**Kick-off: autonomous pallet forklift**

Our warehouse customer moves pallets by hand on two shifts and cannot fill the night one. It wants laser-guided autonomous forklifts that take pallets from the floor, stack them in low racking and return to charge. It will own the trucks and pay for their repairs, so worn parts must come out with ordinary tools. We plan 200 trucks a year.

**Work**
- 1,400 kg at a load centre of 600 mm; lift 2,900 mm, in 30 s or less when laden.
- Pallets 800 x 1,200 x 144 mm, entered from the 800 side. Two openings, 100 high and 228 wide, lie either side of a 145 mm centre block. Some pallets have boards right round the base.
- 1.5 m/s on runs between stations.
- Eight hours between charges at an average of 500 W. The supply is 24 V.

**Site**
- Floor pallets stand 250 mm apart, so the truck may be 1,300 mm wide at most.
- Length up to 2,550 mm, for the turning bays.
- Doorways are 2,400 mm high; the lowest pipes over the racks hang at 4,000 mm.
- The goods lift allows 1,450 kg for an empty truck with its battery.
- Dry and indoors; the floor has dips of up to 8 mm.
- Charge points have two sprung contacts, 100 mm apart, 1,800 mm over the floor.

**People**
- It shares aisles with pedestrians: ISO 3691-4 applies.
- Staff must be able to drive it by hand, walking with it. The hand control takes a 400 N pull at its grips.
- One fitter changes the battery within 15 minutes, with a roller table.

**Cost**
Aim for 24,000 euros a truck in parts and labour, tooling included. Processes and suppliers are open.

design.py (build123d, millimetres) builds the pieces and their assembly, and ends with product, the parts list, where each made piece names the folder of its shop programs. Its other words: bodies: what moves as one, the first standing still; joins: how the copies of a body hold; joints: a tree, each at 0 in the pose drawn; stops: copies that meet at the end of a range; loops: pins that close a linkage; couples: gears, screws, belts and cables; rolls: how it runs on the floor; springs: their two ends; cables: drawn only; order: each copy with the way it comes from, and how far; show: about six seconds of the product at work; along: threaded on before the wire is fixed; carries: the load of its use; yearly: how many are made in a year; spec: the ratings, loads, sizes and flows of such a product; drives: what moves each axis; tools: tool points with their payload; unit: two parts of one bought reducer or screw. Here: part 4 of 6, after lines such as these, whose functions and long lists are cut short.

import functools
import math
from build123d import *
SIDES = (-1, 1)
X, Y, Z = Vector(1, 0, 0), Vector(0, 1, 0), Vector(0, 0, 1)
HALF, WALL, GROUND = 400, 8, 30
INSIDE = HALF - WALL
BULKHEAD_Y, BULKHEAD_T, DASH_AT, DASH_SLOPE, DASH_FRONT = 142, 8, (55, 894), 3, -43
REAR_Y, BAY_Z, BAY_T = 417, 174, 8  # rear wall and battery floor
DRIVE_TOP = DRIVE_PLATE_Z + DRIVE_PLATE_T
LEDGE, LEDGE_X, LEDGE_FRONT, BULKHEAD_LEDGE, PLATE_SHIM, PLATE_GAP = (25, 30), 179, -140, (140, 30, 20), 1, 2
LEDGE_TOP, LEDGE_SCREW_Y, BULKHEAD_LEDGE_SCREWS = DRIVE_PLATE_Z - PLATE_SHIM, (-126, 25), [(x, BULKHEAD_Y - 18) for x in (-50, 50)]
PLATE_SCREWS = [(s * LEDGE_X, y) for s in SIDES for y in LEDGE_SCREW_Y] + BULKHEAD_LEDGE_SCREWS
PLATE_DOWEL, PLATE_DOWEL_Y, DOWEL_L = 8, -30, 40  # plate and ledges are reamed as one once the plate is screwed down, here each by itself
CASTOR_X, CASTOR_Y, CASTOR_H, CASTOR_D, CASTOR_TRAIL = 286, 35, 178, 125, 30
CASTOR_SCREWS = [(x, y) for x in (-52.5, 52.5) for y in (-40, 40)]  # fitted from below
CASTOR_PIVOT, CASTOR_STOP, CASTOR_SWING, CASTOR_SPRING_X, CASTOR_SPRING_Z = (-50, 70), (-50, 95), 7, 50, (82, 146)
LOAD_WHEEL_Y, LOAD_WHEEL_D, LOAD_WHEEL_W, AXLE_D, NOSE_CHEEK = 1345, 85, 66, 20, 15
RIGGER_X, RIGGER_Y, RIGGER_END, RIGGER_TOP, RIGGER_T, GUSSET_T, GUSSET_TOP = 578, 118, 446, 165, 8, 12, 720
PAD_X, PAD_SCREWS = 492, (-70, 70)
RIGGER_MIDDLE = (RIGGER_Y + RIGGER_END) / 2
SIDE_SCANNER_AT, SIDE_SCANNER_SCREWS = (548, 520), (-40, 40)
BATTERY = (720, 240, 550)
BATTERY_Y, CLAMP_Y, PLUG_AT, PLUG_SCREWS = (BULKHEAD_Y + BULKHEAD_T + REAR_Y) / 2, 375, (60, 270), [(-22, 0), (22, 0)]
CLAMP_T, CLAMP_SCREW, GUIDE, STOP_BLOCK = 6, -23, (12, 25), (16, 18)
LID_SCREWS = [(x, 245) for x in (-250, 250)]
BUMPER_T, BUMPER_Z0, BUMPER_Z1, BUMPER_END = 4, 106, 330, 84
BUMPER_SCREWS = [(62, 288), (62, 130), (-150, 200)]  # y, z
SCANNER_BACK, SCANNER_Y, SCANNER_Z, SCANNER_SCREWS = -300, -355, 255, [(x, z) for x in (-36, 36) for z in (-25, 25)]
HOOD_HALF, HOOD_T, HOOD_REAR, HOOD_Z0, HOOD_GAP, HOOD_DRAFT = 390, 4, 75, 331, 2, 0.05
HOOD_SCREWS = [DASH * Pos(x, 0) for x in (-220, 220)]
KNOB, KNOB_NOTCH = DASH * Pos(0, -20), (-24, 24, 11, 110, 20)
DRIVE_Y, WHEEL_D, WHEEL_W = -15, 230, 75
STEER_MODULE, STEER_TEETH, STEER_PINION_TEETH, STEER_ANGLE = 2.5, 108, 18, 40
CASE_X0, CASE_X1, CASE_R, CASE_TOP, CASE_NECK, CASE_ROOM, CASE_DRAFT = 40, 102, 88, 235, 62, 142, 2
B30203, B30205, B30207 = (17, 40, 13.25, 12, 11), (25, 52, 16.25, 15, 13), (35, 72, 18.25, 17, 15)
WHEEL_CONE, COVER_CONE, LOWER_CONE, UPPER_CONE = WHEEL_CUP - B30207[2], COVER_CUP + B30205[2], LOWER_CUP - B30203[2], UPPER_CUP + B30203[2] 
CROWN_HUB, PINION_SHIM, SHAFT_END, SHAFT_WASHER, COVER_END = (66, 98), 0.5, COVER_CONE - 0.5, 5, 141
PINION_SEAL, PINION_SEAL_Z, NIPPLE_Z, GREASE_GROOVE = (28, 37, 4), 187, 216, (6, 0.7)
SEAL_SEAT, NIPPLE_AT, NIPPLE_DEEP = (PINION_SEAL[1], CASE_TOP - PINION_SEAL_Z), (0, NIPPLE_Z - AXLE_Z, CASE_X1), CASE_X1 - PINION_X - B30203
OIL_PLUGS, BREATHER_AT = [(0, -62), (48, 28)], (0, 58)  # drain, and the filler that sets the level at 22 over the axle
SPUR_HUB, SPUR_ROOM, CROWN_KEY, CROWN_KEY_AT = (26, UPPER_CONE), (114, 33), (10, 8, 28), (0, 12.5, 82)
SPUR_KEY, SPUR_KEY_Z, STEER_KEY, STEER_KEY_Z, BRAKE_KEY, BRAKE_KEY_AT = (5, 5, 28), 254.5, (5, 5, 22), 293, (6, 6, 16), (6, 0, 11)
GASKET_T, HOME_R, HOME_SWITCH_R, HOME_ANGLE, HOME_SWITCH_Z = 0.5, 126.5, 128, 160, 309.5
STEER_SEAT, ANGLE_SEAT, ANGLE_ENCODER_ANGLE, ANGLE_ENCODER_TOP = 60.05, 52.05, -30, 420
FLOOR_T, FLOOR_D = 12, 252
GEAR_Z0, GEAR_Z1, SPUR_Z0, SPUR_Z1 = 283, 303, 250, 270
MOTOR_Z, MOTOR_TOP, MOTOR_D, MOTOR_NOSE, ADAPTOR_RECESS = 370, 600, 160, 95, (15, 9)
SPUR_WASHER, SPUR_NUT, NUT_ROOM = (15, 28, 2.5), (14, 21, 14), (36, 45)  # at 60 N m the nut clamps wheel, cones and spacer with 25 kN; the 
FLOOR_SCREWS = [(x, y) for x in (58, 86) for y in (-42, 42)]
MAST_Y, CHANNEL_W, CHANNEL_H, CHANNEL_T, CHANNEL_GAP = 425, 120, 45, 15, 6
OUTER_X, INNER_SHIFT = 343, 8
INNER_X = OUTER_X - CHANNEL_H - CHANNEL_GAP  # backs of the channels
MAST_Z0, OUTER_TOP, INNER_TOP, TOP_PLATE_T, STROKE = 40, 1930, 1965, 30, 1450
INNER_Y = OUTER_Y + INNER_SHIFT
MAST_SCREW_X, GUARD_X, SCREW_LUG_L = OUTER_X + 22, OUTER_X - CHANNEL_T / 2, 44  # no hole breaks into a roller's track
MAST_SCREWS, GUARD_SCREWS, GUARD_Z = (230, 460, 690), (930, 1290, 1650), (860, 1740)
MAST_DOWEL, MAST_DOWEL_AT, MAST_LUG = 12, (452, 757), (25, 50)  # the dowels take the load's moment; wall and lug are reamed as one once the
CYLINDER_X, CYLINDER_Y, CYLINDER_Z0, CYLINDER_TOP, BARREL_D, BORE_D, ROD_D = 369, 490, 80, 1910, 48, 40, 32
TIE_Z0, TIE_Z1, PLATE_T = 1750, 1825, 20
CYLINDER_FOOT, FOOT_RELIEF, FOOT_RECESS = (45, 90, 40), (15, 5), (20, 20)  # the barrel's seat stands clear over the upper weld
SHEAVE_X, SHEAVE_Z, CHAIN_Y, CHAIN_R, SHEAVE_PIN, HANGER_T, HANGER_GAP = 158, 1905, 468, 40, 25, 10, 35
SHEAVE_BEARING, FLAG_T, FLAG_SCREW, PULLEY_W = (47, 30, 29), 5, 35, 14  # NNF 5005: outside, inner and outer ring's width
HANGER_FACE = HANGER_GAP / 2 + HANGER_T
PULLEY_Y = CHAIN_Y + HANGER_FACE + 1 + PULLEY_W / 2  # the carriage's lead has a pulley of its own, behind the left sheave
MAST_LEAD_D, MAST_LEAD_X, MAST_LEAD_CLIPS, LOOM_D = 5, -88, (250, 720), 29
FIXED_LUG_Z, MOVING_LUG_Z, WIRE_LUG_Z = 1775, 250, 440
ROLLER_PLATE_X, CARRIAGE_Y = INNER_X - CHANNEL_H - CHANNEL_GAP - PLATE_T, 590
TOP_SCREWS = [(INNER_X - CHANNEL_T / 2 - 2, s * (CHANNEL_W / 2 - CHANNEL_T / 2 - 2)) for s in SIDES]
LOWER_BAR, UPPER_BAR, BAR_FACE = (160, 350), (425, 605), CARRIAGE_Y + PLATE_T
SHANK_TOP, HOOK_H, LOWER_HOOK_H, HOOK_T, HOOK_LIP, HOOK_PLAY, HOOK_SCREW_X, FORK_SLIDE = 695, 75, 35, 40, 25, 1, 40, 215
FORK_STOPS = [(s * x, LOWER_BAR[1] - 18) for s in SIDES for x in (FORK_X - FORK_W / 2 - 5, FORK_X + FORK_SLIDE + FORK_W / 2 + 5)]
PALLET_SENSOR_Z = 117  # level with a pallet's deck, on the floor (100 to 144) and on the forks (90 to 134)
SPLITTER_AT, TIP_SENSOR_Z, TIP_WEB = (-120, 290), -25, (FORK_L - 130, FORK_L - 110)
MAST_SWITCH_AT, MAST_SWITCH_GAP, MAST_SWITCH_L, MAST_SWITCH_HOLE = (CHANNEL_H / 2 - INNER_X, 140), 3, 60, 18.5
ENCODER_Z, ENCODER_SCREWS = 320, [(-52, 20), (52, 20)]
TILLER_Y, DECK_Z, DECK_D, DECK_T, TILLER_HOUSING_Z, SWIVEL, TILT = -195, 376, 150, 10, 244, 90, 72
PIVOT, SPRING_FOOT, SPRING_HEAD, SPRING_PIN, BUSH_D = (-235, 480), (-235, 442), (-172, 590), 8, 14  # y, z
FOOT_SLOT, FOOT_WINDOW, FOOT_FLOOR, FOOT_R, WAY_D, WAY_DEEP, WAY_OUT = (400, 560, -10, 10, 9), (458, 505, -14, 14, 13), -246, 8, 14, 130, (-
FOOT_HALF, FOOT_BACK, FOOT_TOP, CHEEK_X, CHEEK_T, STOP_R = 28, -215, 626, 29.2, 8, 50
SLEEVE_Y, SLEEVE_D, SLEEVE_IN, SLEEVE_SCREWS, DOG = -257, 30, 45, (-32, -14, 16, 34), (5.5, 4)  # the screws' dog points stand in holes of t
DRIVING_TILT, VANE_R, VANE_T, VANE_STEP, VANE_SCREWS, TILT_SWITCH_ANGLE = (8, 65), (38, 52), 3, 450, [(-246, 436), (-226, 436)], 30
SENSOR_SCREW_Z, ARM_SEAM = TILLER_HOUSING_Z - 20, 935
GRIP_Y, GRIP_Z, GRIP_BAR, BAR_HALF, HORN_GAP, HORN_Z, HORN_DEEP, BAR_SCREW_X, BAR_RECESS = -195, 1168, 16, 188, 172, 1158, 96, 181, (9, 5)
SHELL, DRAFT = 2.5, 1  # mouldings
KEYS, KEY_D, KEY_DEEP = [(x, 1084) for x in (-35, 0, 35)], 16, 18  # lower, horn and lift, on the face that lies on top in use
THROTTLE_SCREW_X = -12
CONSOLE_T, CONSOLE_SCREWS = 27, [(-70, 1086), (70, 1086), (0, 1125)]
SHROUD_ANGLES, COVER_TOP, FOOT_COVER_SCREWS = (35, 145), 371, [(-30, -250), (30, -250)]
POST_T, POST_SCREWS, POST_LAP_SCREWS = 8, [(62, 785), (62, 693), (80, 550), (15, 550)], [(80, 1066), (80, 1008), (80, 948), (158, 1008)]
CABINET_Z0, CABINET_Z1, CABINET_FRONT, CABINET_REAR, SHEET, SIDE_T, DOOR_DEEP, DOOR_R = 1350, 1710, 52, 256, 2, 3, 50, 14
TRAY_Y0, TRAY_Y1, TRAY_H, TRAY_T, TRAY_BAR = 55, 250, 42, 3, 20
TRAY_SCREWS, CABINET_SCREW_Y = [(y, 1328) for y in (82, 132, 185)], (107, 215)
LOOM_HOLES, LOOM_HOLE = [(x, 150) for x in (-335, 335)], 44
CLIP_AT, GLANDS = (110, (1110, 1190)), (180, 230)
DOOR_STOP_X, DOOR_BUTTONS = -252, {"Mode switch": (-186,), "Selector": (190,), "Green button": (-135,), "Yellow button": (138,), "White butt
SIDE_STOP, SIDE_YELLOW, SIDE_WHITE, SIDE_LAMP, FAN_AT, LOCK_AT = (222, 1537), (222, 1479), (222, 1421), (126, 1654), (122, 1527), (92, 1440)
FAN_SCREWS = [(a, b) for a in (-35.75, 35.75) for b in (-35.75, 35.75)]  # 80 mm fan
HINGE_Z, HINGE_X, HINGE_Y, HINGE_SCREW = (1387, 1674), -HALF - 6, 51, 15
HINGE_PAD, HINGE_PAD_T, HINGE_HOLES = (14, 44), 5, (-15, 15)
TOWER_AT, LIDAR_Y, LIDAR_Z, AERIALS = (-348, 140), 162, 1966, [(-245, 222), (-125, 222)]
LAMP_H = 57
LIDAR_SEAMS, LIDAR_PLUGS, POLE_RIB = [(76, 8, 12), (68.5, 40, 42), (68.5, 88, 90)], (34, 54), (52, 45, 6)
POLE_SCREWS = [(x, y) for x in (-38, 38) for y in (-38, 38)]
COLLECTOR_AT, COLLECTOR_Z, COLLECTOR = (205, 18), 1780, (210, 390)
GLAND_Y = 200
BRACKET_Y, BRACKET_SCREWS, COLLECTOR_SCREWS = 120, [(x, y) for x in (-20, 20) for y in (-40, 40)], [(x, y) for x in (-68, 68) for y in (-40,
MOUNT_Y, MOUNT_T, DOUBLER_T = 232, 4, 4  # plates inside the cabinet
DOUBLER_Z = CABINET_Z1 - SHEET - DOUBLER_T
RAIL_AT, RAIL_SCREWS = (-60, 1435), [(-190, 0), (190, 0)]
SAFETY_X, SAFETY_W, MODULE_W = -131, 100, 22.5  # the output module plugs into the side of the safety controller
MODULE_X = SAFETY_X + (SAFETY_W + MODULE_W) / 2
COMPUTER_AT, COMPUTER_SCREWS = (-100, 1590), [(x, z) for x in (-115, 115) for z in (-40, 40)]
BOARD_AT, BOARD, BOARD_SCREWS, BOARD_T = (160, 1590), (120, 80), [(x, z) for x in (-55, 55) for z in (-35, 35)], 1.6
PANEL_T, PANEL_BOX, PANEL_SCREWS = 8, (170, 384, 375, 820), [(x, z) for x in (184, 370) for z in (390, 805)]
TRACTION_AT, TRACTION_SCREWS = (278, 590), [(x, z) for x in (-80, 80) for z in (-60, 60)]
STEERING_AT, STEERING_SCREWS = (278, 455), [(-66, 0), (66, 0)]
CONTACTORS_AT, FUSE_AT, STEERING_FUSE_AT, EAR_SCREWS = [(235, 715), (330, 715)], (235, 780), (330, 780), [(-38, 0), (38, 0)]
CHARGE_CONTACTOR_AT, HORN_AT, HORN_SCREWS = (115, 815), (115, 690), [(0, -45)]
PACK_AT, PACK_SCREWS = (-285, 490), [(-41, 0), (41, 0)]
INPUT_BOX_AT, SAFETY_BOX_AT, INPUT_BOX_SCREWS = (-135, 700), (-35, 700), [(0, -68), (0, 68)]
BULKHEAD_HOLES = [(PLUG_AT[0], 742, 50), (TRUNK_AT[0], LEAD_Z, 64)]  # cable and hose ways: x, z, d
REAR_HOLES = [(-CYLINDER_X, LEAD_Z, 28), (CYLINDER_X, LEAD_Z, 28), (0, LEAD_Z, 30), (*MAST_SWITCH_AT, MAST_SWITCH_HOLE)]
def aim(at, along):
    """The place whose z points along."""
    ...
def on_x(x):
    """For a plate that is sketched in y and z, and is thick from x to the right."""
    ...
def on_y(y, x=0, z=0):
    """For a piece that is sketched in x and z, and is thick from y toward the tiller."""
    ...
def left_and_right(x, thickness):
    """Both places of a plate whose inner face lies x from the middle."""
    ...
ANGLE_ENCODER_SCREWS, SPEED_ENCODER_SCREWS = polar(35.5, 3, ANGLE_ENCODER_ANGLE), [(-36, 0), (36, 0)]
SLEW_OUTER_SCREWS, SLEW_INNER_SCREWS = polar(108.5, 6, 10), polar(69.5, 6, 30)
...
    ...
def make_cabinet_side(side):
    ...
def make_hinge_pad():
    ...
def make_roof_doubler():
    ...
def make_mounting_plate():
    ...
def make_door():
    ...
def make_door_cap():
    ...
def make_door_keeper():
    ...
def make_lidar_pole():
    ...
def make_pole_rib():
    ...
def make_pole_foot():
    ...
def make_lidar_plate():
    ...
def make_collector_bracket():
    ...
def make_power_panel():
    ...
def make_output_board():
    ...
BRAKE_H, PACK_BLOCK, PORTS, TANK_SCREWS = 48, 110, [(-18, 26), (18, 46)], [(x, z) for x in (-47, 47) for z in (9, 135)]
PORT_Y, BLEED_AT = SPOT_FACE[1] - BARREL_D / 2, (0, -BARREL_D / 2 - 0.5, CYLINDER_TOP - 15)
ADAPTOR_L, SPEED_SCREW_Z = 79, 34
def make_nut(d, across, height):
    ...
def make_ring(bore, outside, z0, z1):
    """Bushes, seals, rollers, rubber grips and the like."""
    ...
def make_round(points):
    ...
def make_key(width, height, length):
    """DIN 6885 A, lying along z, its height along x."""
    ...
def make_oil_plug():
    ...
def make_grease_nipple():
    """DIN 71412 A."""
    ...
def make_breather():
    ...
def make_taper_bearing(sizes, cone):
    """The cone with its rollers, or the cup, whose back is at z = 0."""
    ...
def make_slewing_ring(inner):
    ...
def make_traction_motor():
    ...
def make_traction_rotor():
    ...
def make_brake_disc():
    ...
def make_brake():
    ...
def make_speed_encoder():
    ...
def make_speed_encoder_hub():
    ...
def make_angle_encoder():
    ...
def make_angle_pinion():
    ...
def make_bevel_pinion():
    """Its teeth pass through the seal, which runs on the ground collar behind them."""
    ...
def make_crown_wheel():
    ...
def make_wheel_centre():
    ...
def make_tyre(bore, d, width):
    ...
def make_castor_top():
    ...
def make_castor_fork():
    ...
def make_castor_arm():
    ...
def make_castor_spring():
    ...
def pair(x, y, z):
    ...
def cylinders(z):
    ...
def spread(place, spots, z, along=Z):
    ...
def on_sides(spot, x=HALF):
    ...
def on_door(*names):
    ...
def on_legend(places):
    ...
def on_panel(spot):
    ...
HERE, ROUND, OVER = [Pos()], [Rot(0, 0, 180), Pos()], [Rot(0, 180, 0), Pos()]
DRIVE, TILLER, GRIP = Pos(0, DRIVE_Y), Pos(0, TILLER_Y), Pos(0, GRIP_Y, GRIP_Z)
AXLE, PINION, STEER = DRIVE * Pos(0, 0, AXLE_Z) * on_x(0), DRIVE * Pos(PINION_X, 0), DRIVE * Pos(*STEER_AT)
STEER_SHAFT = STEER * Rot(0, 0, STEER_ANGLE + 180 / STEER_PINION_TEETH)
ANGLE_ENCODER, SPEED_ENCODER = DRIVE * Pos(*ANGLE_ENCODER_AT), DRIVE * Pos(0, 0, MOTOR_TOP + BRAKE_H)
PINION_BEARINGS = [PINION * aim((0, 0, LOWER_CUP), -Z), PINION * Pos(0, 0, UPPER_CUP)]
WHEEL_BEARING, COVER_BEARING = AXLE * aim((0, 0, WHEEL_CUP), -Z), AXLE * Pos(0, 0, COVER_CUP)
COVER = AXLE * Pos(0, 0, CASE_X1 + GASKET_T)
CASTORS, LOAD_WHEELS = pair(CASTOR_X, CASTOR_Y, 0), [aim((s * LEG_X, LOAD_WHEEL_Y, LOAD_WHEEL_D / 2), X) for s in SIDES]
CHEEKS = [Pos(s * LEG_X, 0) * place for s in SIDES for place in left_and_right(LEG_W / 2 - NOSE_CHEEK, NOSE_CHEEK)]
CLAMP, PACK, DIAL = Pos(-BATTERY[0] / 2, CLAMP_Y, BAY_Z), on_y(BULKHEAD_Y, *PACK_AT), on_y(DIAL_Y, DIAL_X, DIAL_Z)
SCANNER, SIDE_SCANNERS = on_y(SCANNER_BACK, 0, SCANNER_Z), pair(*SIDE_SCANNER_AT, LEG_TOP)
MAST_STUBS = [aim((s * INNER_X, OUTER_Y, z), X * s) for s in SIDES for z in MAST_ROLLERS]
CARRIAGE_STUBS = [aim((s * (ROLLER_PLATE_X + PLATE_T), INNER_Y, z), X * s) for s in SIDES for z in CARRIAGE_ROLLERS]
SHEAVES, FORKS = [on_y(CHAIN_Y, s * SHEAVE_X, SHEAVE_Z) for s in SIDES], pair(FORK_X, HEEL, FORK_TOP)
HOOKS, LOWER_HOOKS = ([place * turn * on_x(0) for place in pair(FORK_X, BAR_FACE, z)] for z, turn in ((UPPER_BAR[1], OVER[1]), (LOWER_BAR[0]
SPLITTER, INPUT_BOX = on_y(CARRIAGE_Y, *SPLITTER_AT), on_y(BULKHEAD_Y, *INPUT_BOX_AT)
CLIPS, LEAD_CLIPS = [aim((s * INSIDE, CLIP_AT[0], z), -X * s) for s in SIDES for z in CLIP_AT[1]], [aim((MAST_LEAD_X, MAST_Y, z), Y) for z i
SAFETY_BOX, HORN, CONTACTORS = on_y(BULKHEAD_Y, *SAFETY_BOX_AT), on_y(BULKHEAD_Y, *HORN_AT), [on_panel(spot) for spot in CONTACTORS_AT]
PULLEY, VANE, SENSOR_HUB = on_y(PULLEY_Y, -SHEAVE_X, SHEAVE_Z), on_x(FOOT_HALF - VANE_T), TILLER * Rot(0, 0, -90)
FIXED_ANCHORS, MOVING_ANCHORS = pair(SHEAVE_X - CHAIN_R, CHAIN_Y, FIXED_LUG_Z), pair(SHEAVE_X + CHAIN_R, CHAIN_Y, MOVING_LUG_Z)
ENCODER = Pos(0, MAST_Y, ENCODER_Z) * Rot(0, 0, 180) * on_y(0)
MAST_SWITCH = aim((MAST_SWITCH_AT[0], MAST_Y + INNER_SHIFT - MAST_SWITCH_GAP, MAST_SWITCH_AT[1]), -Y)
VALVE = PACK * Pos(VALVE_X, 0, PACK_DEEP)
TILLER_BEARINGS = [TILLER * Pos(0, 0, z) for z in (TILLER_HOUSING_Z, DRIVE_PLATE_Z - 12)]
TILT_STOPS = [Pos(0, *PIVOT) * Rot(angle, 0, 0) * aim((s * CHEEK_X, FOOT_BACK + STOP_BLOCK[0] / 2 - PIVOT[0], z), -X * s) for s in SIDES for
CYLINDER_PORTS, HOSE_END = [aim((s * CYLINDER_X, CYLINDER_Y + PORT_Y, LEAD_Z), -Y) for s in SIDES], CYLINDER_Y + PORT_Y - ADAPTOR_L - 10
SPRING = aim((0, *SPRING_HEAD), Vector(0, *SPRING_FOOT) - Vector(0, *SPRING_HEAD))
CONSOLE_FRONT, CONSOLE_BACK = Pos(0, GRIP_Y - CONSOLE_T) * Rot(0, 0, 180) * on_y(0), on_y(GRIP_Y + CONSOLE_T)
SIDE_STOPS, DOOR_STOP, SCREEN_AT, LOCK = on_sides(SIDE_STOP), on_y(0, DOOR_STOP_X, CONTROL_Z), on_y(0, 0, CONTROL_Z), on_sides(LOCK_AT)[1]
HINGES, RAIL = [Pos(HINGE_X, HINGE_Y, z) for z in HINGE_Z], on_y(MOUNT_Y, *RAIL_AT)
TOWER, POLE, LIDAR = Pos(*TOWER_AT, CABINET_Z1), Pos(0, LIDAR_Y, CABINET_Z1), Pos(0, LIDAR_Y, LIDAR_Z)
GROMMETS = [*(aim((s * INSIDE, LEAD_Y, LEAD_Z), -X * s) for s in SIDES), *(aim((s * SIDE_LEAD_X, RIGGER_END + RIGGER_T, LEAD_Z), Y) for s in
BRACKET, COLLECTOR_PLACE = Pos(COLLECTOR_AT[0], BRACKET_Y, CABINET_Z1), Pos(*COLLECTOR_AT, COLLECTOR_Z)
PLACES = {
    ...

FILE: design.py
    "Screw lug": [aim((s * OUTER_X, MAST_Y + MAST_LUG[0] / 2, z), X * s) for s in SIDES for z in MAST_SCREWS],
    "Top tie": [on_y(MAST_Y)],
    "Lifting eye": [on_y(MAST_Y - 2.5, 0, TIE_Z1)],
    "Outer tie": [on_y(MAST_Y + 6, 0, z) for z in (MAST_Z0 + 20, 790)],
    "Cylinder foot": cylinders(CYLINDER_Z0 - CYLINDER_FOOT[2]),
    "Cylinder collar": cylinders(CYLINDER_TOP - 50),
    "Cylinder guard": [Pos(0, 0, 445) * turn for turn in OVER],
    "Anchor lug": pair(SHEAVE_X - CHAIN_R, MAST_Y, FIXED_LUG_Z),
    "Mast guard": [on_y(MAST_Y)],
    "Inner channel": [Pos(s * INNER_X, INNER_Y) * Rot(0, 0, s * 90) for s in SIDES],
    "Inner tie": [on_y(INNER_Y + CHANNEL_W / 2)],
    "Top plate": [Pos(0, 0, INNER_TOP)],
    "Sheave hanger": [place * Pos(0, 0, z) for place in SHEAVES for z in (HANGER_GAP / 2, -HANGER_GAP / 2 - HANGER_T)],
    "Sheave": SHEAVES,
    "Sheave pin": SHEAVES,
    "Pin flag": [place * Pos(0, 0, HANGER_FACE) for place in SHEAVES],
    "Mast stub": MAST_STUBS,
    "Carriage stub": CARRIAGE_STUBS,
    "Mast thrust pad": MAST_STUBS,
    "Carriage thrust pad": CARRIAGE_STUBS,
    "Roller plate": left_and_right(ROLLER_PLATE_X, PLATE_T),
    "Chain lug": [Pos(0, CHAIN_Y, MOVING_LUG_Z + PLATE_T / 2) * turn * Pos(SHEAVE_X + CHAIN_R, 0, -PLATE_T / 2) for turn in OVER],
    "Lower fork bar": [on_y(BAR_FACE)],
    "Upper fork bar": [on_y(BAR_FACE)],
    "Wire lug": [Pos(0, 0, WIRE_LUG_Z)],
    "Fork hook": HOOKS,
    "Lower fork hook": LOWER_HOOKS,
    "Gear housing": [AXLE],
    "Housing cover": [COVER],
    "Cover gasket": [AXLE * Pos(0, 0, CASE_X1)],
    "Wheel shaft": [AXLE],
    "Wheel spacer": [AXLE],
    "Bearing spacer": [PINION],
    "Cone spacer": [PINION],
    "Gear floor": [DRIVE * Pos(0, 0, CASE_TOP)],
    "Spur wheel": [PINION],
    "Steering gear": [DRIVE],
    "Steering pinion": [STEER_SHAFT * Pos(0, 0, GEAR_Z0 - 2)],
    "Motor adaptor": [DRIVE],
    "Tiller housing": [TILLER * Pos(0, 0, TILLER_HOUSING_Z)],
    "Tiller spindle": [TILLER],
    "Tiller deck": [TILLER * Pos(0, 0, DECK_Z)],
    "Tiller cheek": left_and_right(CHEEK_X, CHEEK_T),
    "Tilt stop": TILT_STOPS,
    "Deck stop": [TILLER * Pos(0, STOP_R, DECK_Z - STOP_BLOCK[1])],
    "Pivot pin": [aim((0, *PIVOT), X)],
    "Tiller shroud": [TILLER],
    "Tiller foot": [on_x(0)],
    "Tilt vane": [VANE],
    "Tiller sleeve": [Pos(0, SLEEVE_Y, FOOT_TOP - SLEEVE_IN)],
    "Tiller arm": HERE,
    "Grip bar": [GRIP],
    "Console front": [CONSOLE_FRONT],
    "Console back": [CONSOLE_BACK],
    "Foot cover": HERE,
    "Left lower post": [on_x(-HALF - POST_T)],
    "Right lower post": [on_x(HALF)],
    "Left upper post": [on_x(-HALF)],
    "Right upper post": [on_x(INSIDE)],
    "Tray": [Pos(0, 0, CABINET_Z0)],
    "Tray bar": left_and_right(INSIDE - TRAY_BAR, TRAY_BAR),
    "Cabinet shell": HERE,
    "Left cabinet side": [on_x(-HALF)],
    "Right cabinet side": [on_x(HALF - SIDE_T)],
    "Mounting plate": HERE,
    "Roof doubler": [Pos(0, 0, DOUBLER_Z)],
    "Hinge pad": [Pos(0, HINGE_Y + HINGE_SCREW, z) * on_x(SIDE_T - HALF) for z in HINGE_Z],
    "Door hinge pad": [Pos(0, HINGE_Y - HINGE_SCREW, z) * on_x(SHEET - HALF) for z in HINGE_Z],
    "Door": HERE,
    "Door cap": [Pos(0, 0, CABINET_Z0), Pos(0, 0, CABINET_Z1 - SHEET)],
    "Door keeper": [on_y(DOOR_DEEP - 3)],
    "Lidar pole": [POLE * Pos(0, 0, 6)],
    "Pole foot": [POLE],
    "Pole rib": [LIDAR * Pos(0, -20, -6) * on_x(-POLE_RIB[2] / 2)],
    "Lidar plate": [LIDAR * Pos(0, 0, -6)],
    "Collector bracket": [BRACKET],
    "Power panel": [on_y(BULKHEAD_Y)],
    "Output board": [on_y(MOUNT_Y - 10, *BOARD_AT)],
    "Load wheel": LOAD_WHEELS,
    "Load wheel bearings": LOAD_WHEELS,
    "Castor top": CASTORS,
    "Castor fork": CASTORS,
    "Castor arm": CASTORS,
    "Castor spring": [place * Pos(s * CASTOR_SPRING_X, 0, CASTOR_SPRING_Z[0]) for place in CASTORS for s in SIDES],
    "Castor wheel": [place * aim((0, CASTOR_TRAIL, CASTOR_D / 2), X) for place in CASTORS],
    "Slewing ring outer": [DRIVE],
    "Slewing ring inner": [DRIVE],
    "Traction motor": [DRIVE],
    "Traction rotor": [DRIVE],
    "Brake": [DRIVE * Pos(0, 0, MOTOR_TOP)],
    "Brake disc": [DRIVE * Pos(0, 0, MOTOR_TOP)],
    "Brake key": [DRIVE * Pos(0, 0, MOTOR_TOP) * Pos(BRAKE_KEY_AT)],
    "Speed encoder": [SPEED_ENCODER],
    "Speed encoder hub": [SPEED_ENCODER],
    "Angle encoder": [ANGLE_ENCODER],
    "Angle pinion": [ANGLE_ENCODER * Rot(0, 0, ANGLE_ENCODER_ANGLE + 180 / STEER_PINION_TEETH)],
    "Bevel pinion": [PINION],
    "Crown wheel": [AXLE],
    "Pinion bearing cone": PINION_BEARINGS,
    "Pinion bearing cup": PINION_BEARINGS,
    "Wheel bearing cone": [WHEEL_BEARING],
    "Wheel bearing cup": [WHEEL_BEARING],
    "Cover bearing cone": [COVER_BEARING],
    "Cover bearing cup": [COVER_BEARING],
    "Crown shim": [AXLE],
    "Pinion shim": [PINION],
    "Pinion seal": [PINION * Pos(0, 0, PINION_SEAL_Z)],
    "Grease nipple": [AXLE * Pos(NIPPLE_AT)],
    "Sealing cap": [AXLE * Pos(0, 0, COVER_END)],
    "Shaft seal": [AXLE],
    "Crown key": [AXLE * Rot(0, 0, angle) * Pos(CROWN_KEY_AT) * Rot(0, 0, 90) for angle in (0, 180)],
    "Spur key": [PINION * Pos(5, 0, SPUR_KEY_Z)],
    "Steering key": [STEER_SHAFT * Pos(5, 0, STEER_KEY_Z)],

    "Shaft washer": [AXLE * Pos(0, 0, COVER_CONE)],
    "Spur washer": [PINION * Pos(0, 0, SPUR_Z1)],
    "Spur nut": [PINION * Pos(0, 0, SPUR_Z1 + SPUR_WASHER[2])],
    "Steering washer": [STEER_SHAFT * Pos(0, 0, GEAR_Z0 - 4)],
    "Oil plug": spread(COVER, OIL_PLUGS, 10),
    "Breather": spread(COVER, [BREATHER_AT], 10),
    "Drive wheel centre": [AXLE],
    "Drive tyre": [AXLE],
    "Wheel washer": spread(AXLE, WHEEL_SCREWS, 8, -Z),
    "Steering motor": [STEER],
    "Steering motor shaft": [STEER_SHAFT],
    "Home switch": [DRIVE * Pos(*HOME_SWITCH_AT, HOME_SWITCH_Z)],
    "Home switch nut": [DRIVE * Pos(*HOME_SWITCH_AT, DRIVE_TOP)],
    "Tilt switch nut": [aim((CHEEK_X + CHEEK_T, *TILT_SWITCH_AT), X)],
    "Mast dowel": on_sides(MAST_DOWEL_AT),
    "Plate dowel": pair(LEDGE_X, PLATE_DOWEL_Y, DRIVE_TOP),
    "Plate shim": spread(Pos(), PLATE_SCREWS, LEDGE_TOP),
    "Mast switch": [MAST_SWITCH],
    "Mast switch nut": [aim((MAST_SWITCH_AT[0], y, MAST_SWITCH_AT[1]), way) for y, way in ((REAR_Y, -Y), (MAST_Y, Y))],
    "Mast roller": MAST_STUBS,
    "Carriage roller": CARRIAGE_STUBS,
    "Mast pad shim": MAST_STUBS,
    "Carriage pad shim": CARRIAGE_STUBS,
    "Fork": FORKS,
    "Cylinder barrel": pair(CYLINDER_X, CYLINDER_Y, 0),
    "Cylinder rod": pair(CYLINDER_X, CYLINDER_Y, 0),
    "Bleed screw": [place * aim(BLEED_AT, -Y) for place in pair(CYLINDER_X, CYLINDER_Y, 0)],
    "Sheave bearing inner": SHEAVES,
    "Sheave bearing outer": SHEAVES,
    "Sheave washer": [place * turn * Pos(0, 0, SHEAVE_BEARING[1] / 2) for place in SHEAVES for turn in OVER],
    "Lead pulley": [PULLEY],
    "Pulley hub": [PULLEY],
    "Lead gland": [Pos(-SHEAVE_X + CHAIN_R, PULLEY_Y, FIXED_LUG_Z + PLATE_T), Pos(-SHEAVE_X - CHAIN_R, PULLEY_Y, MOVING_LUG_Z + PLATE_T)],
    "Lead clip": LEAD_CLIPS,
    "Fixed chain anchor": FIXED_ANCHORS,
    "Moving chain anchor": MOVING_ANCHORS,
    "Fixed anchor nut": [place * Pos(0, 0, z) for z in (PLATE_T, -14.8) for place in FIXED_ANCHORS],
    "Moving anchor nut": [place * Pos(0, 0, z) for z in (PLATE_T, -14.8) for place in MOVING_ANCHORS],
    "Draw-wire encoder": [ENCODER],
    "Wire end": [Pos(0, CHAIN_Y, WIRE_LUG_Z)],
    "Fork sensor": [fork * aim((0, TIP_WEB[1] - 46, TIP_SENSOR_Z), Y) for fork in FORKS],
    "Pallet sensor": [aim((0, BAR_FACE - 50, PALLET_SENSOR_Z), Y)],
    "Fork sensor nut": [fork * aim((0, TIP_WEB[1], TIP_SENSOR_Z), Y) for fork in FORKS],
    "Pallet sensor nut": [aim((0, BAR_FACE, PALLET_SENSOR_Z), Y)],
    "Sensor splitter": [SPLITTER],
    "Battery": [Pos(0, BATTERY_Y, BAY_Z)],
    "Battery plug": [Pos(*PLUG_AT, BAY_Z + BATTERY[2])],
    "Power pack": [PACK],
    "Oil tank": [PACK],
    "Blocking valve": [VALVE],
    "Hose fitting": [PACK * aim((PACK_BLOCK / 2, y, z), X) for y, z in PORTS],
    "Port adaptor": CYLINDER_PORTS,
    "Hose nut": CYLINDER_PORTS,
    "Traction controller": [on_panel(TRACTION_AT)],
    "Steering controller": [on_panel(STEERING_AT)],
    "Main contactor": CONTACTORS,
    "Charge contactor": [on_y(BULKHEAD_Y, *CHARGE_CONTACTOR_AT)],
    "Fuse block": [on_panel(FUSE_AT)],
    "Steering fuse": [on_panel(STEERING_FUSE_AT)],
    "Safety box": [SAFETY_BOX],
    "Input box": [INPUT_BOX],
    "Horn": [HORN],
    "Disconnect switch": [KNOB * Pos(0, 0, -BULKHEAD_T)],
    "Disconnect knob": [KNOB],
    "Display": [DIAL],
    "Display window": [DIAL * Pos(18, 0)],
    "Display gasket": [DIAL],
    "Hood washer": [place * Pos(0, 0, z) for z in (0, HOOD_GAP + HOOD_T) for place in HOOD_SCREWS],
    "Safety scanner": [SCANNER],
    "Safety scanner window": [Pos(0, SCANNER_Y, SCANNER_Z)],
    "Side scanner": SIDE_SCANNERS,
    "Side scanner window": SIDE_SCANNERS,
    "Tiller bearing inner": TILLER_BEARINGS,
    "Tiller bearing outer": TILLER_BEARINGS,
    "Spindle circlip": [TILLER * Pos(0, 0, TILLER_HOUSING_Z - 1.25)],
    "Tiller sensor": [TILLER * Pos(0, 0, TILLER_HOUSING_Z - 15)],
    "Tiller sensor hub": [SENSOR_HUB],
    "Tilt switch": [aim((CHEEK_X, *TILT_SWITCH_AT), X)],
    "Pivot bush": [aim((s * FOOT_HALF, *PIVOT), X * s) for s in SIDES],
    "Upper foot grommet": [Pos(0, SLEEVE_Y, FOOT_WINDOW[1] + 1)],
    "Lower foot grommet": [Pos(0, *WAY_OUT) * Pos(0, 0, 3)],
    "Pivot circlip": [aim((s * (CHEEK_X + CHEEK_T + 0.4), *PIVOT), X * s) for s in SIDES],
    "Gas spring tube": [SPRING],
    "Gas spring rod": [SPRING],
    "Spring head pin": [aim((-35, *SPRING_HEAD), X)],
    "Spring foot pin": [aim((-25, *SPRING_FOOT), X)],
    "Throttle": [GRIP],
    "Butterfly": [GRIP * on_x(x) for x in (-62, 40)],
    "Grip": [GRIP * aim((0, 0, 0), X * s) for s in SIDES],
    "Belly button": [Pos(0, GRIP_Y)],
    "Head key": spread(CONSOLE_BACK, KEYS, 0, -Z),
    "Key nut": spread(CONSOLE_BACK, KEYS, SHELL),
    "Stop button": [place * Pos(0, 0, 1) for place in SIDE_STOPS],
    "Door stop button": [DOOR_STOP * Pos(0, 0, 1)],
    "Stop legend": SIDE_STOPS,
    "Door stop legend": [DOOR_STOP],
    "Side legend plate": [place * turn for spot in (SIDE_YELLOW, SIDE_WHITE) for place, turn in zip(on_sides(spot), ROUND)],
    "Door legend plate": on_door(*DOOR_BUTTONS),
    "Side yellow button": on_legend(on_sides(SIDE_YELLOW)),
    "Side white button": on_legend(on_sides(SIDE_WHITE)),
    **{name: on_legend(on_door(name)) for name in DOOR_BUTTONS},
    "Side contact block": [place * Pos(0, 0, -SIDE_T) for place in SIDE_STOPS + on_sides(SIDE_YELLOW) + on_sides(SIDE_WHITE)],
    "Door contact block": [place * Pos(0, 0, -SHEET) for place in [DOOR_STOP, *on_door(*DOOR_BUTTONS)]],
    "Amber lamp": on_sides(SIDE_LAMP),
    "Panel nut": [*(place * Pos(0, 0, -SIDE_T) for place in [*on_sides(SIDE_LAMP), LOCK]), TOWER * Pos(0, 0, -SHEET), *(Pos(x, GLAND_Y, CABINET_Z1 - SHEET) for x in GLANDS)],
    "Cable gland": [Pos(x, GLAND_Y, CABINET_Z1) for x in GLANDS],
    "Loom bush": [Pos(x, y, CABINET_Z0 + SHEET) for x, y in LOOM_HOLES],
    "Grommet": GROMMETS,
    "Power bush": [on_y(BULKHEAD_Y, *BULKHEAD_HOLES[0][:2])],
    "Trunk bush": [on_y(BULKHEAD_Y, *BULKHEAD_HOLES[1][:2])],
    "Lead bush": [on_y(REAR_Y, *REAR_HOLES[2][:2])],
    "Loom clip": CLIPS,
    "Touch screen": [SCREEN_AT],
    "Screen bezel": [SCREEN_AT],
    "Screen glass": [SCREEN_AT],
    "Screen clamp": [SCREEN_AT],
    "Fan": [place * Pos(0, 0, -SIDE_T) for place in on_sides(FAN_AT)],
    "Fan grille": on_sides(FAN_AT),
    "Hinge frame leaf": HINGES,
    "Hinge door leaf": HINGES,
    "Door lock": [LOCK],
    "Lock core": [LOCK],
    "Lock cam": [LOCK],
    "Tower base": [TOWER],
    "Green lamp": [TOWER * Pos(0, 0, 48)],
    "Orange lamp": [TOWER * Pos(0, 0, 48 + LAMP_H)],
    "Red lamp": [TOWER * Pos(0, 0, 48 + 2 * LAMP_H)],
    "Buzzer": [TOWER * Pos(0, 0, 48 + 3 * LAMP_H)],
    "Aerial": [Pos(x, y, CABINET_Z1) for x, y in AERIALS],
    "Aerial nut": [Pos(x, y, CABINET_Z1 - SHEET - 5.2) for x, y in AERIALS],
    "Bracket nut": spread(BRACKET, BRACKET_SCREWS, 3),
    "Lidar": [LIDAR],
    "Lidar window": [LIDAR],
    "Lidar cap": [LIDAR],
    "Collector carrier": [COLLECTOR_PLACE],
    "Collector plate": [COLLECTOR_PLACE],
    "Collector strip": [COLLECTOR_PLACE * Pos(s * 50, 0) for s in SIDES],
    "Navigation computer": [on_y(MOUNT_Y, *COMPUTER_AT)],
    "Mounting rail": [RAIL],
    "DC converter": [RAIL * Pos(-152, 0)],
    "Safety controller": [on_y(MOUNT_Y, SAFETY_X, RAIL_AT[1])],
    "Safety output module": [on_y(MOUNT_Y, MODULE_X, RAIL_AT[1])],
    "Ethernet switch": [RAIL * Pos(26, 0)],
    "Terminal row": [RAIL * Pos(112, 0)],
    "Board standoff": [on_y(MOUNT_Y, x, z) for x, z in shifted(BOARD_SCREWS, *BOARD_AT)],
    "Guard washer": [on_y(MAST_Y - 3, s * GUARD_X, z) for s in SIDES for z in GUARD_SCREWS],
    "Axle screw": [place * aim((LOAD_WHEEL_Y, (LOAD_WHEEL_D - AXLE_D) / 2 - 11.98, NOSE_CHEEK / 2), -Y) for place in CHEEKS],
    "Castor screw": [screw for place in CASTORS for screw in spread(place, CASTOR_SCREWS, CASTOR_H - 10, -Z)],
    "Pad screw": [Pos(s * PAD_X, RIGGER_MIDDLE + y, RIGGER_TOP + 8) for s in SIDES for y in PAD_SCREWS],
    "Side scanner screw": [place * Pos(0, y, 5) for place in SIDE_SCANNERS for y in SIDE_SCANNER_SCREWS],
    "Plate screw": spread(Pos(), PLATE_SCREWS, DRIVE_TOP),
    "Slewing ring screw": spread(DRIVE, SLEW_OUTER_SCREWS, DRIVE_TOP),
    "Adaptor screw": spread(DRIVE, SLEW_INNER_SCREWS, MOTOR_Z - 9),
    "Motor screw": spread(DRIVE, MOTOR_SCREWS, MOTOR_Z + 12),
    "Brake screw": spread(DRIVE, BRAKE_SCREWS, MOTOR_TOP + BRAKE_H),
    "Floor screw": spread(DRIVE, FLOOR_SCREWS, CASE_TOP + FLOOR_T),
    "Gear screw": spread(DRIVE, GEAR_SCREWS, CASE_TOP, -Z),
    "Cover screw": spread(COVER, COVER_SCREWS, 10),
    "Wheel screw": spread(AXLE, WHEEL_SCREWS, 5.5, -Z),
    "Home screw": spread(DRIVE, [HOME_SCREW_AT], GEAR_Z1),
    "Shaft screw": [AXLE * Pos(0, 0, COVER_CONE + SHAFT_WASHER)],
    "Speed encoder screw": spread(SPEED_ENCODER, SPEED_ENCODER_SCREWS, 2),
    "Speed hub screw": [SPEED_ENCODER * aim((11.98, 0, SPEED_SCREW_Z), X)],
    "Angle encoder screw": spread(ANGLE_ENCODER, ANGLE_ENCODER_SCREWS, DRIVE_TOP + 6),
    "Pinion screw": spread(STEER_SHAFT, [(0, 0)], GEAR_Z0 - 4, -Z),
    "Steering motor screw": spread(STEER, STEER_MOTOR_SCREWS, DRIVE_TOP + 10),
    "Pump screw": spread(PACK, PACK_SCREWS, -BULKHEAD_T, -Z),
    "Tank screw": [PACK * aim((x, -45, z), -Y) for x, z in TANK_SCREWS],
    "Panel screw": spread(on_y(BULKHEAD_Y), PANEL_SCREWS, PANEL_T),
    "Power unit screw": [*spread(on_panel(TRACTION_AT), TRACTION_SCREWS, 4), *spread(on_panel(STEERING_AT), STEERING_SCREWS, 4),
                         *(screw for unit in (*CONTACTORS_AT, FUSE_AT, STEERING_FUSE_AT) for screw in spread(on_panel(unit), EAR_SCREWS, 4))],
    "Mast screw": [on_y(REAR_Y, s * MAST_SCREW_X, z) for s in SIDES for z in MAST_SCREWS],
    "Guard screw": [on_y(MAST_Y - 4.6, s * GUARD_X, z) for s in SIDES for z in GUARD_SCREWS],
    "Encoder screw": spread(ENCODER, ENCODER_SCREWS, 4),
    "Barrel screw": [aim((s * CYLINDER_X, CYLINDER_Y, CYLINDER_Z0 - CYLINDER_FOOT[2] + FOOT_RECESS[1]), -Z) for s in SIDES],
    "Rod screw": pair(CYLINDER_X, CYLINDER_Y, INNER_TOP + TOP_PLATE_T),
    "Top plate screw": [Pos(s * x, INNER_Y + y, INNER_TOP + TOP_PLATE_T) for s in SIDES for x, y in TOP_SCREWS],
    "Flag screw": [place * Pos(0, FLAG_SCREW, HANGER_FACE + FLAG_T) for place in SHEAVES],
    "Pulley screw": [PULLEY * aim((0, 0, -PULLEY_W / 2), -Z)],
    "Fork stop screw": [on_y(CARRIAGE_Y, x, z) for x, z in FORK_STOPS],
    "Fork clamp screw": [hook * aim((-PLATE_T - 20, -HOOK_LIP / 2, s * HOOK_SCREW_X), -X) for hook in HOOKS for s in SIDES],
    "Splitter screw": spread(SPLITTER, EAR_SCREWS, 4),
    "Input box screw": spread(INPUT_BOX, INPUT_BOX_SCREWS, 4),
    "Safety box screw": spread(SAFETY_BOX, INPUT_BOX_SCREWS, 4),
    "Horn screw": spread(HORN, HORN_SCREWS, 4),
    "Contactor screw": spread(on_y(BULKHEAD_Y, *CHARGE_CONTACTOR_AT), EAR_SCREWS, 4),
    "Clip screw": [place * Pos(clip_sizes(LOOM_D)[1], 0, 2) for place in CLIPS],
    "Lead clip screw": [place * Pos(clip_sizes(MAST_LEAD_D)[1], 0, 2) for place in LEAD_CLIPS],
    "Plug screw": spread(Pos(*PLUG_AT), PLUG_SCREWS, BAY_Z + BATTERY[2] + 32),
    "Clamp screw": [CLAMP * Pos(CLAMP_SCREW, 0, CLAMP_T), CLAMP * aim((-CLAMP_T, 0, 45), -X)],
    "Lid screw": spread(LID, LID_SCREWS, 0),
    "Hood screw": [place * Pos(0, 0, 2 * HOOD_GAP + HOOD_T) for place in HOOD_SCREWS],
    "Foot cover screw": spread(Pos(), FOOT_COVER_SCREWS, DRIVE_TOP + SHELL),
    "Tiller housing screw": spread(TILLER, TILLER_HOUSING_SCREWS, DRIVE_TOP),
    "Tiller sensor screw": spread(TILLER, [(-32, 0), (32, 0)], TILLER_HOUSING_Z - 15, -Z),
    "Shroud screw": [TILLER * place for place in SHROUD_SCREWS],
    "Sensor hub screw": [SENSOR_HUB * aim((18.49, 0, SENSOR_SCREW_Z), X)],
    "Vane screw": spread(VANE, VANE_SCREWS, VANE_T),
    "Sleeve screw": [aim((SLEEVE_D / 2 - 0.05 + 16 - DOG[1], SLEEVE_Y, FOOT_TOP + z), X) for z in SLEEVE_SCREWS],
    "Throttle screw": [GRIP * aim((THROTTLE_SCREW_X, 0, -GRIP_BAR / 2 - 9.98), -Z)],
    "Bar screw": [GRIP * Pos(s * BAR_SCREW_X, 0, 3) for s in SIDES],
    "Console screw": spread(CONSOLE_BACK, CONSOLE_SCREWS, CONSOLE_T - SHELL, -Z),
    "Bumper screw": [place for spot in BUMPER_SCREWS for place in on_sides(spot, HALF + BUMPER_T)],
    "Scanner screw": spread(SCANNER, SCANNER_SCREWS, -BUMPER_T, -Z),
    "Post screw": [place for spot in POST_SCREWS for place in on_sides(spot, HALF + POST_T)],
    "Lap screw": [place for spot in POST_LAP_SCREWS for place in on_sides(spot, HALF + POST_T)],
    "Tray screw": [place for spot in TRAY_SCREWS for place in on_sides(spot)],
    "Cabinet screw": [Pos(s * (INSIDE - TRAY_BAR / 2), y, CABINET_Z0 + SHEET) for s in SIDES for y in CABINET_SCREW_Y],
    "Fan screw": [screw for place in on_sides(FAN_AT) for screw in spread(place, FAN_SCREWS, 6)],
    "Frame hinge screw": [place * aim((1, HINGE_SCREW, z), -X) for place in HINGES for z in HINGE_HOLES],
    "Door hinge screw": [place * aim((1, -HINGE_SCREW, z), -X) for place in HINGES for z in HINGE_HOLES],
    "Pole screw": spread(POLE, POLE_SCREWS, -SHEET - DOUBLER_T, -Z),
    "Bracket screw": spread(BRACKET, BRACKET_SCREWS, -SHEET - DOUBLER_T, -Z),
    "Lidar screw": spread(LIDAR, LIDAR_SCREWS, -6, -Z),
    "Collector screw": spread(BRACKET, COLLECTOR_SCREWS, COLLECTOR_Z - CABINET_Z1 - 3, -Z),
    "Computer screw": spread(on_y(MOUNT_Y, *COMPUTER_AT), COMPUTER_SCREWS, 4),
    "Rail screw": spread(RAIL, RAIL_SCREWS, 1),
    "Board screw": spread(on_y(MOUNT_Y - 10, *BOARD_AT), BOARD_SCREWS, BOARD_T),
}
SCREWS = {
    "Axle screw": "ISO4026 M6x12", "Castor screw": "ISO4762 M10x20", "Pad screw": "ISO10642 M6x16", "Side scanner screw": "ISO4762 M5x16",
    "Slewing ring screw": "ISO4762 M8x40", "Adaptor screw": "ISO4762 M8x70", "Motor screw": "ISO4762 M8x25", "Brake screw": "ISO4762 M6x60", "Floor screw": "ISO10642 M10x30",
    "Gear screw": "ISO4762 M8x25", "Cover screw": "ISO4762 M6x20", "Wheel screw": "ISO4762 M12x30", "Home screw": "ISO4762 M5x10", "Shaft screw": "ISO4762 M10x25",
    "Plate screw": "ISO4762 M10x35", "Pinion screw": "ISO4762 M6x16", "Steering motor screw": "ISO4762 M6x25", "Pump screw": "ISO4762 M10x25", "Tank screw": "ISO4762 M6x16",
    "Panel screw": "ISO4762 M8x16", "Power unit screw": "ISO4762 M5x10", "Mast screw": "ISO4762 M12x30", "Guard screw": "ISO7380 M6x16", "Encoder screw": "ISO4762 M6x12",
    "Barrel screw": "ISO4762 M12x40", "Rod screw": "ISO4762 M12x50", "Top plate screw": "ISO4762 M10x50", "Fork stop screw": "ISO4762 M10x30",
    "Fork clamp screw": "ISO4026 M10x20", "Splitter screw": "ISO4762 M5x12", "Input box screw": "ISO4762 M5x12", "Contactor screw": "ISO4762 M5x12",
    "Clip screw": "ISO7380 M5x8", "Plug screw": "ISO4762 M6x45", "Clamp screw": "ISO4762 M8x16", "Lid screw": "ISO7380 M6x12", "Hood screw": "ISO7380 M6x16",
    "Foot cover screw": "ISO4762 M5x12", "Tiller housing screw": "ISO4762 M6x30", "Tiller sensor screw": "ISO4762 M4x25", "Shroud screw": "ISO10642 M4x12",
    "Throttle screw": "ISO4026 M5x10", "Bar screw": "ISO4762 M5x20", "Console screw": "TAPPING 4.2x16", "Bumper screw": "ISO7380 M8x12",
    "Scanner screw": "ISO4762 M5x12", "Post screw": "ISO10642 M8x16", "Lap screw": "ISO10642 M8x16", "Tray screw": "ISO10642 M8x25", "Cabinet screw": "ISO4762 M8x20",
    "Fan screw": "ISO7380 M4x20", "Frame hinge screw": "ISO7380 M4x12", "Door hinge screw": "ISO7380 M4x12", "Pole screw": "ISO4762 M6x12", "Bracket screw": "ISO4762 M6x16",
    "Lidar screw": "ISO4762 M6x16", "Collector screw": "ISO4762 M6x10", "Computer screw": "ISO4762 M4x8", "Rail screw": "ISO7380 M4x6", "Board screw": "ISO4762 M3x6",
    "Speed encoder screw": "ISO4762 M4x8", "Speed hub screw": "ISO4026 M4x6", "Angle encoder screw": "ISO4762 M5x20", "Flag screw": "ISO4762 M6x12", "Pulley screw": "ISO4762 M8x30",
    "Safety box screw": "ISO4762 M5x12", "Horn screw": "ISO4762 M5x12", "Lead clip screw": "ISO7380 M5x8", "Sensor hub screw": "ISO4026 M4x6", "Vane screw": "ISO10642 M4x10",
}


def at(name, piece):
    return [place * piece for place in PLACES[name]]


if __name__ == "__main__":
    assembly = Compound(children=[
        *at("Left wall", make_wall(-1)),  # Left wall
        *at("Right wall", make_wall(1)),  # Right wall
        *at("Bulkhead", make_bulkhead()),  # Bulkhead
        *at("Rear wall", make_rear_wall()),  # Rear wall
        *at("Battery floor", make_battery_floor()),  # Battery floor
        *at("Battery guide", make_battery_guide()),  # Battery guide
        *at("Swivel stop", make_stop_block()),  # Swivel stop
        *at("Battery stop", make_stop_block()),  # Battery stop
        *at("Skirt", make_skirt()),  # Skirt
        *at("Drive plate", make_drive_plate()),  # Drive plate
        *at("Drive web", make_drive_web()),  # Drive web
        *at("Drive ledge", make_drive_ledge()),  # Drive ledge
        *at("Bulkhead ledge", make_bulkhead_ledge()),  # Bulkhead ledge
        *at("Castor plate", make_castor_plate()),  # Castor plate
        *at("Bumper boss", make_bumper_boss()),  # Bumper boss
        *at("Left leg", make_leg(-1)),  # Left leg
        *at("Right leg", make_leg(1)),  # Right leg
        *at("Leg root", make_leg_root()),  # Leg root
        *at("Wheel cheek", make_wheel_cheek()),  # Wheel cheek
        *at("Outrigger", make_outrigger()),  # Outrigger
        *at("Gusset", make_gusset()),  # Gusset
        *at("Outrigger end", make_outrigger_end()),  # Outrigger end
        *at("Load axle", make_load_axle()),  # Load axle
        *at("Slide pad", make_slide_pad()),  # Slide pad
        *at("Battery clamp", make_battery_clamp()),  # Battery clamp
        *at("Battery lid", make_battery_lid()),  # Battery lid
        *at("Bumper band", make_bumper_band()),  # Bumper band
        *at("Bumper sill", make_bumper_sill()),  # Bumper sill
        *at("Bumper floor", make_bumper_deck(True)),  # Bumper floor
        *at("Bumper deck", make_bumper_deck(False)),  # Bumper deck
        *at("Scanner bracket", make_scanner_bracket()),  # Scanner bracket
        *at("Hood", make_hood()),  # Hood
        *at("Hood tab", make_hood_tab()),  # Hood tab
        *at("Left outer channel", make_outer_channel(-1)),  # Left outer channel
        *at("Right outer channel", make_outer_channel(1)),  # Right outer channel
        *at("Mast lug", make_mast_lug()),  # Mast lug
        *at("Screw lug", make_screw_lug()),  # Screw lug
        *at("Top tie", make_top_tie()),  # Top tie
        *at("Lifting eye", make_lifting_eye()),  # Lifting eye
        *at("Outer tie", make_outer_tie()),  # Outer tie
        *at("Cylinder foot", make_cylinder_foot()),  # Cylinder foot
        *at("Cylinder collar", make_cylinder_collar()),  # Cylinder collar
        *at("Cylinder guard", make_cylinder_guard()),  # Cylinder guard
        *at("Anchor lug", make_anchor_lug()),  # Anchor lug
        *at("Mast guard", make_mast_guard()),  # Mast guard
        *at("Inner channel", make_inner_channel()),  # Inner channel
        *at("Inner tie", make_inner_tie()),  # Inner tie
        *at("Top plate", make_top_plate()),  # Top plate
        *at("Sheave hanger", make_sheave_hanger()),  # Sheave hanger
        *at("Sheave", make_sheave()),  # Sheave
        *at("Sheave pin", make_sheave_pin()),  # Sheave pin
        *at("Pin flag", make_pin_flag()),  # Pin flag
        *at("Mast stub", make_roller_stub()),  # Mast stub
        *at("Carriage stub", make_roller_stub()),  # Carriage stub
        *at("Mast thrust pad", make_thrust_pad()),  # Mast thrust pad
        *at("Carriage thrust pad", make_thrust_pad()),  # Carriage thrust pad
        *at("Roller plate", make_roller_plate()),  # Roller plate
        *at("Chain lug", make_chain_lug()),  # Chain lug
        *at("Lower fork bar", make_lower_fork_bar()),  # Lower fork bar
        *at("Upper fork bar", make_upper_fork_bar()),  # Upper fork bar
        *at("Wire lug", make_wire_lug()),  # Wire lug
        *at("Fork hook", make_fork_hook(True)),  # Fork hook
        *at("Lower fork hook", make_fork_hook(False)),  # Lower fork hook
        *at("Gear housing", make_gear_housing()),  # Gear housing

        *at("Housing cover", make_housing_cover()),  # Housing cover
        *at("Cover gasket", make_cover_gasket()),  # Cover gasket
        *at("Wheel shaft", make_wheel_shaft()),  # Wheel shaft
        *at("Wheel spacer", make_wheel_spacer()),  # Wheel spacer
        *at("Bearing spacer", make_bearing_spacer()),  # Bearing spacer
        *at("Cone spacer", make_cone_spacer()),  # Cone spacer
        *at("Gear floor", make_gear_floor()),  # Gear floor
        *at("Spur wheel", make_spur_wheel()),  # Spur wheel
        *at("Steering gear", make_steering_gear()),  # Steering gear
        *at("Steering pinion", make_steering_pinion()),  # Steering pinion
        *at("Motor adaptor", make_motor_adaptor()),  # Motor adaptor
        *at("Tiller housing", make_tiller_housing()),  # Tiller housing
        *at("Tiller spindle", make_tiller_spindle()),  # Tiller spindle
        *at("Tiller deck", make_tiller_deck()),  # Tiller deck
        *at("Tiller cheek", make_tiller_cheek()),  # Tiller cheek
        *at("Tilt stop", make_stop_block()),  # Tilt stop
        *at("Deck stop", make_stop_block()),  # Deck stop
        *at("Pivot pin", make_pivot_pin()),  # Pivot pin
        *at("Tiller shroud", make_tiller_shroud()),  # Tiller shroud
        *at("Tiller foot", make_tiller_foot()),  # Tiller foot
        *at("Tilt vane", make_tilt_vane()),  # Tilt vane
        *at("Tiller sleeve", make_tiller_sleeve()),  # Tiller sleeve
        *at("Tiller arm", make_tiller_arm()),  # Tiller arm
        *at("Grip bar", make_grip_bar()),  # Grip bar
        *at("Console front", make_console(True)),  # Console front
        *at("Console back", make_console(False)),  # Console back
        *at("Foot cover", make_foot_cover()),  # Foot cover
        *at("Left lower post", make_lower_post(-1)),  # Left lower post
        *at("Right lower post", make_lower_post(1)),  # Right lower post
        *at("Left upper post", make_upper_post(-1)),  # Left upper post
        *at("Right upper post", make_upper_post(1)),  # Right upper post
        *at("Tray", make_tray()),  # Tray
        *at("Tray bar", make_tray_bar()),  # Tray bar
        *at("Cabinet shell", make_cabinet_shell()),  # Cabinet shell
        *at("Left cabinet side", make_cabinet_side(-1)),  # Left cabinet side
        *at("Right cabinet side", make_cabinet_side(1)),  # Right cabinet side
        *at("Mounting plate", make_mounting_plate()),  # Mounting plate
        *at("Roof doubler", make_roof_doubler()),  # Roof doubler
        *at("Hinge pad", make_hinge_pad()),  # Hinge pad
        *at("Door hinge pad", make_hinge_pad()),  # Door hinge pad
        *at("Door", make_door()),  # Door
        *at("Door cap", make_door_cap()),  # Door cap
        *at("Door keeper", make_door_keeper()),  # Door keeper
        *at("Lidar pole", make_lidar_pole()),  # Lidar pole
        *at("Pole foot", make_pole_foot()),  # Pole foot
        *at("Pole rib", make_pole_rib()),  # Pole rib
        *at("Lidar plate", make_lidar_plate()),  # Lidar plate
        *at("Collector bracket", make_collector_bracket()),  # Collector bracket
        *at("Power panel", make_power_panel()),  # Power panel
        *at("Output board", make_output_board()),  # Output board
        *at("Load wheel", make_tyre(47.04, LOAD_WHEEL_D, LOAD_WHEEL_W)),  # Load wheel
        *at("Load wheel bearings", make_ring(AXLE_D, 47, -34.8, 34.8)),  # Load wheel bearings
        *at("Castor top", make_castor_top()),  # Castor top
        *at("Castor fork", make_castor_fork()),  # Castor fork
        *at("Castor arm", make_castor_arm()),  # Castor arm
        *at("Castor spring", make_castor_spring()),  # Castor spring
        *at("Castor wheel", make_tyre(20.05, CASTOR_D, 50)),  # Castor wheel
        *at("Slewing ring outer", make_slewing_ring(False)),  # Slewing ring outer
        *at("Slewing ring inner", make_slewing_ring(True)),  # Slewing ring inner
        *at("Traction motor", make_traction_motor()),  # Traction motor
        *at("Traction rotor", make_traction_rotor()),  # Traction rotor
        *at("Brake", make_brake()),  # Brake
        *at("Brake disc", make_brake_disc()),  # Brake disc
        *at("Brake key", make_key(*BRAKE_KEY)),  # Brake key
        *at("Speed encoder", make_speed_encoder()),  # Speed encoder
        *at("Speed encoder hub", make_speed_encoder_hub()),  # Speed encoder hub
        *at("Angle encoder", make_angle_encoder()),  # Angle encoder
        *at("Angle pinion", make_angle_pinion()),  # Angle pinion
        *at("Bevel pinion", make_bevel_pinion()),  # Bevel pinion
        *at("Crown wheel", make_crown_wheel()),  # Crown wheel
        *at("Pinion bearing cone", make_taper_bearing(B30203, True)),  # Pinion bearing cone
        *at("Pinion bearing cup", make_taper_bearing(B30203, False)),  # Pinion bearing cup
        *at("Wheel bearing cone", make_taper_bearing(B30207, True)),  # Wheel bearing cone
        *at("Wheel bearing cup", make_taper_bearing(B30207, False)),  # Wheel bearing cup
        *at("Cover bearing cone", make_taper_bearing(B30205, True)),  # Cover bearing cone
        *at("Cover bearing cup", make_taper_bearing(B30205, False)),  # Cover bearing cup
        *at("Crown shim", make_ring(35.1, 45, WHEEL_CONE + B30207[3], CROWN_HUB[0])),  # Crown shim
        *at("Pinion shim", make_ring(17.1, 24, LOWER_CONE - PINION_SHIM, LOWER_CONE)),  # Pinion shim
        *at("Pinion seal", make_ring(*PINION_SEAL[:2], 0, PINION_SEAL[2])),  # Pinion seal
        *at("Grease nipple", make_grease_nipple()),  # Grease nipple
        *at("Sealing cap", make_round([(0, 0), (26, 0), (26, -7), (24, -7), (24, -1.2), (0, -1.2)])),  # Sealing cap
        *at("Shaft seal", make_ring(45, 72, CASE_X0, CASE_X0 + 7)),  # Shaft seal
        *at("Crown key", make_key(*CROWN_KEY)),  # Crown key
        *at("Spur key", make_key(*SPUR_KEY)),  # Spur key
        *at("Steering key", make_key(*STEER_KEY)),  # Steering key
        *at("Shaft washer", make_ring(10.5, 34, 0, SHAFT_WASHER)),  # Shaft washer
        *at("Spur washer", make_ring(*SPUR_WASHER[:2], 0, SPUR_WASHER[2])),  # Spur washer
        *at("Spur nut", make_nut(*SPUR_NUT)),  # Spur nut
        *at("Steering washer", make_ring(6.4, 24, 0, 2)),  # Steering washer
        *at("Oil plug", make_oil_plug()),  # Oil plug
        *at("Breather", make_breather()),  # Breather
        *at("Drive wheel centre", make_wheel_centre()),  # Drive wheel centre
        *at("Drive tyre", make_tyre(190, WHEEL_D, WHEEL_W)),  # Drive tyre
        *at("Wheel washer", make_ring(13, 24, 0, 2.5)),  # Wheel washer
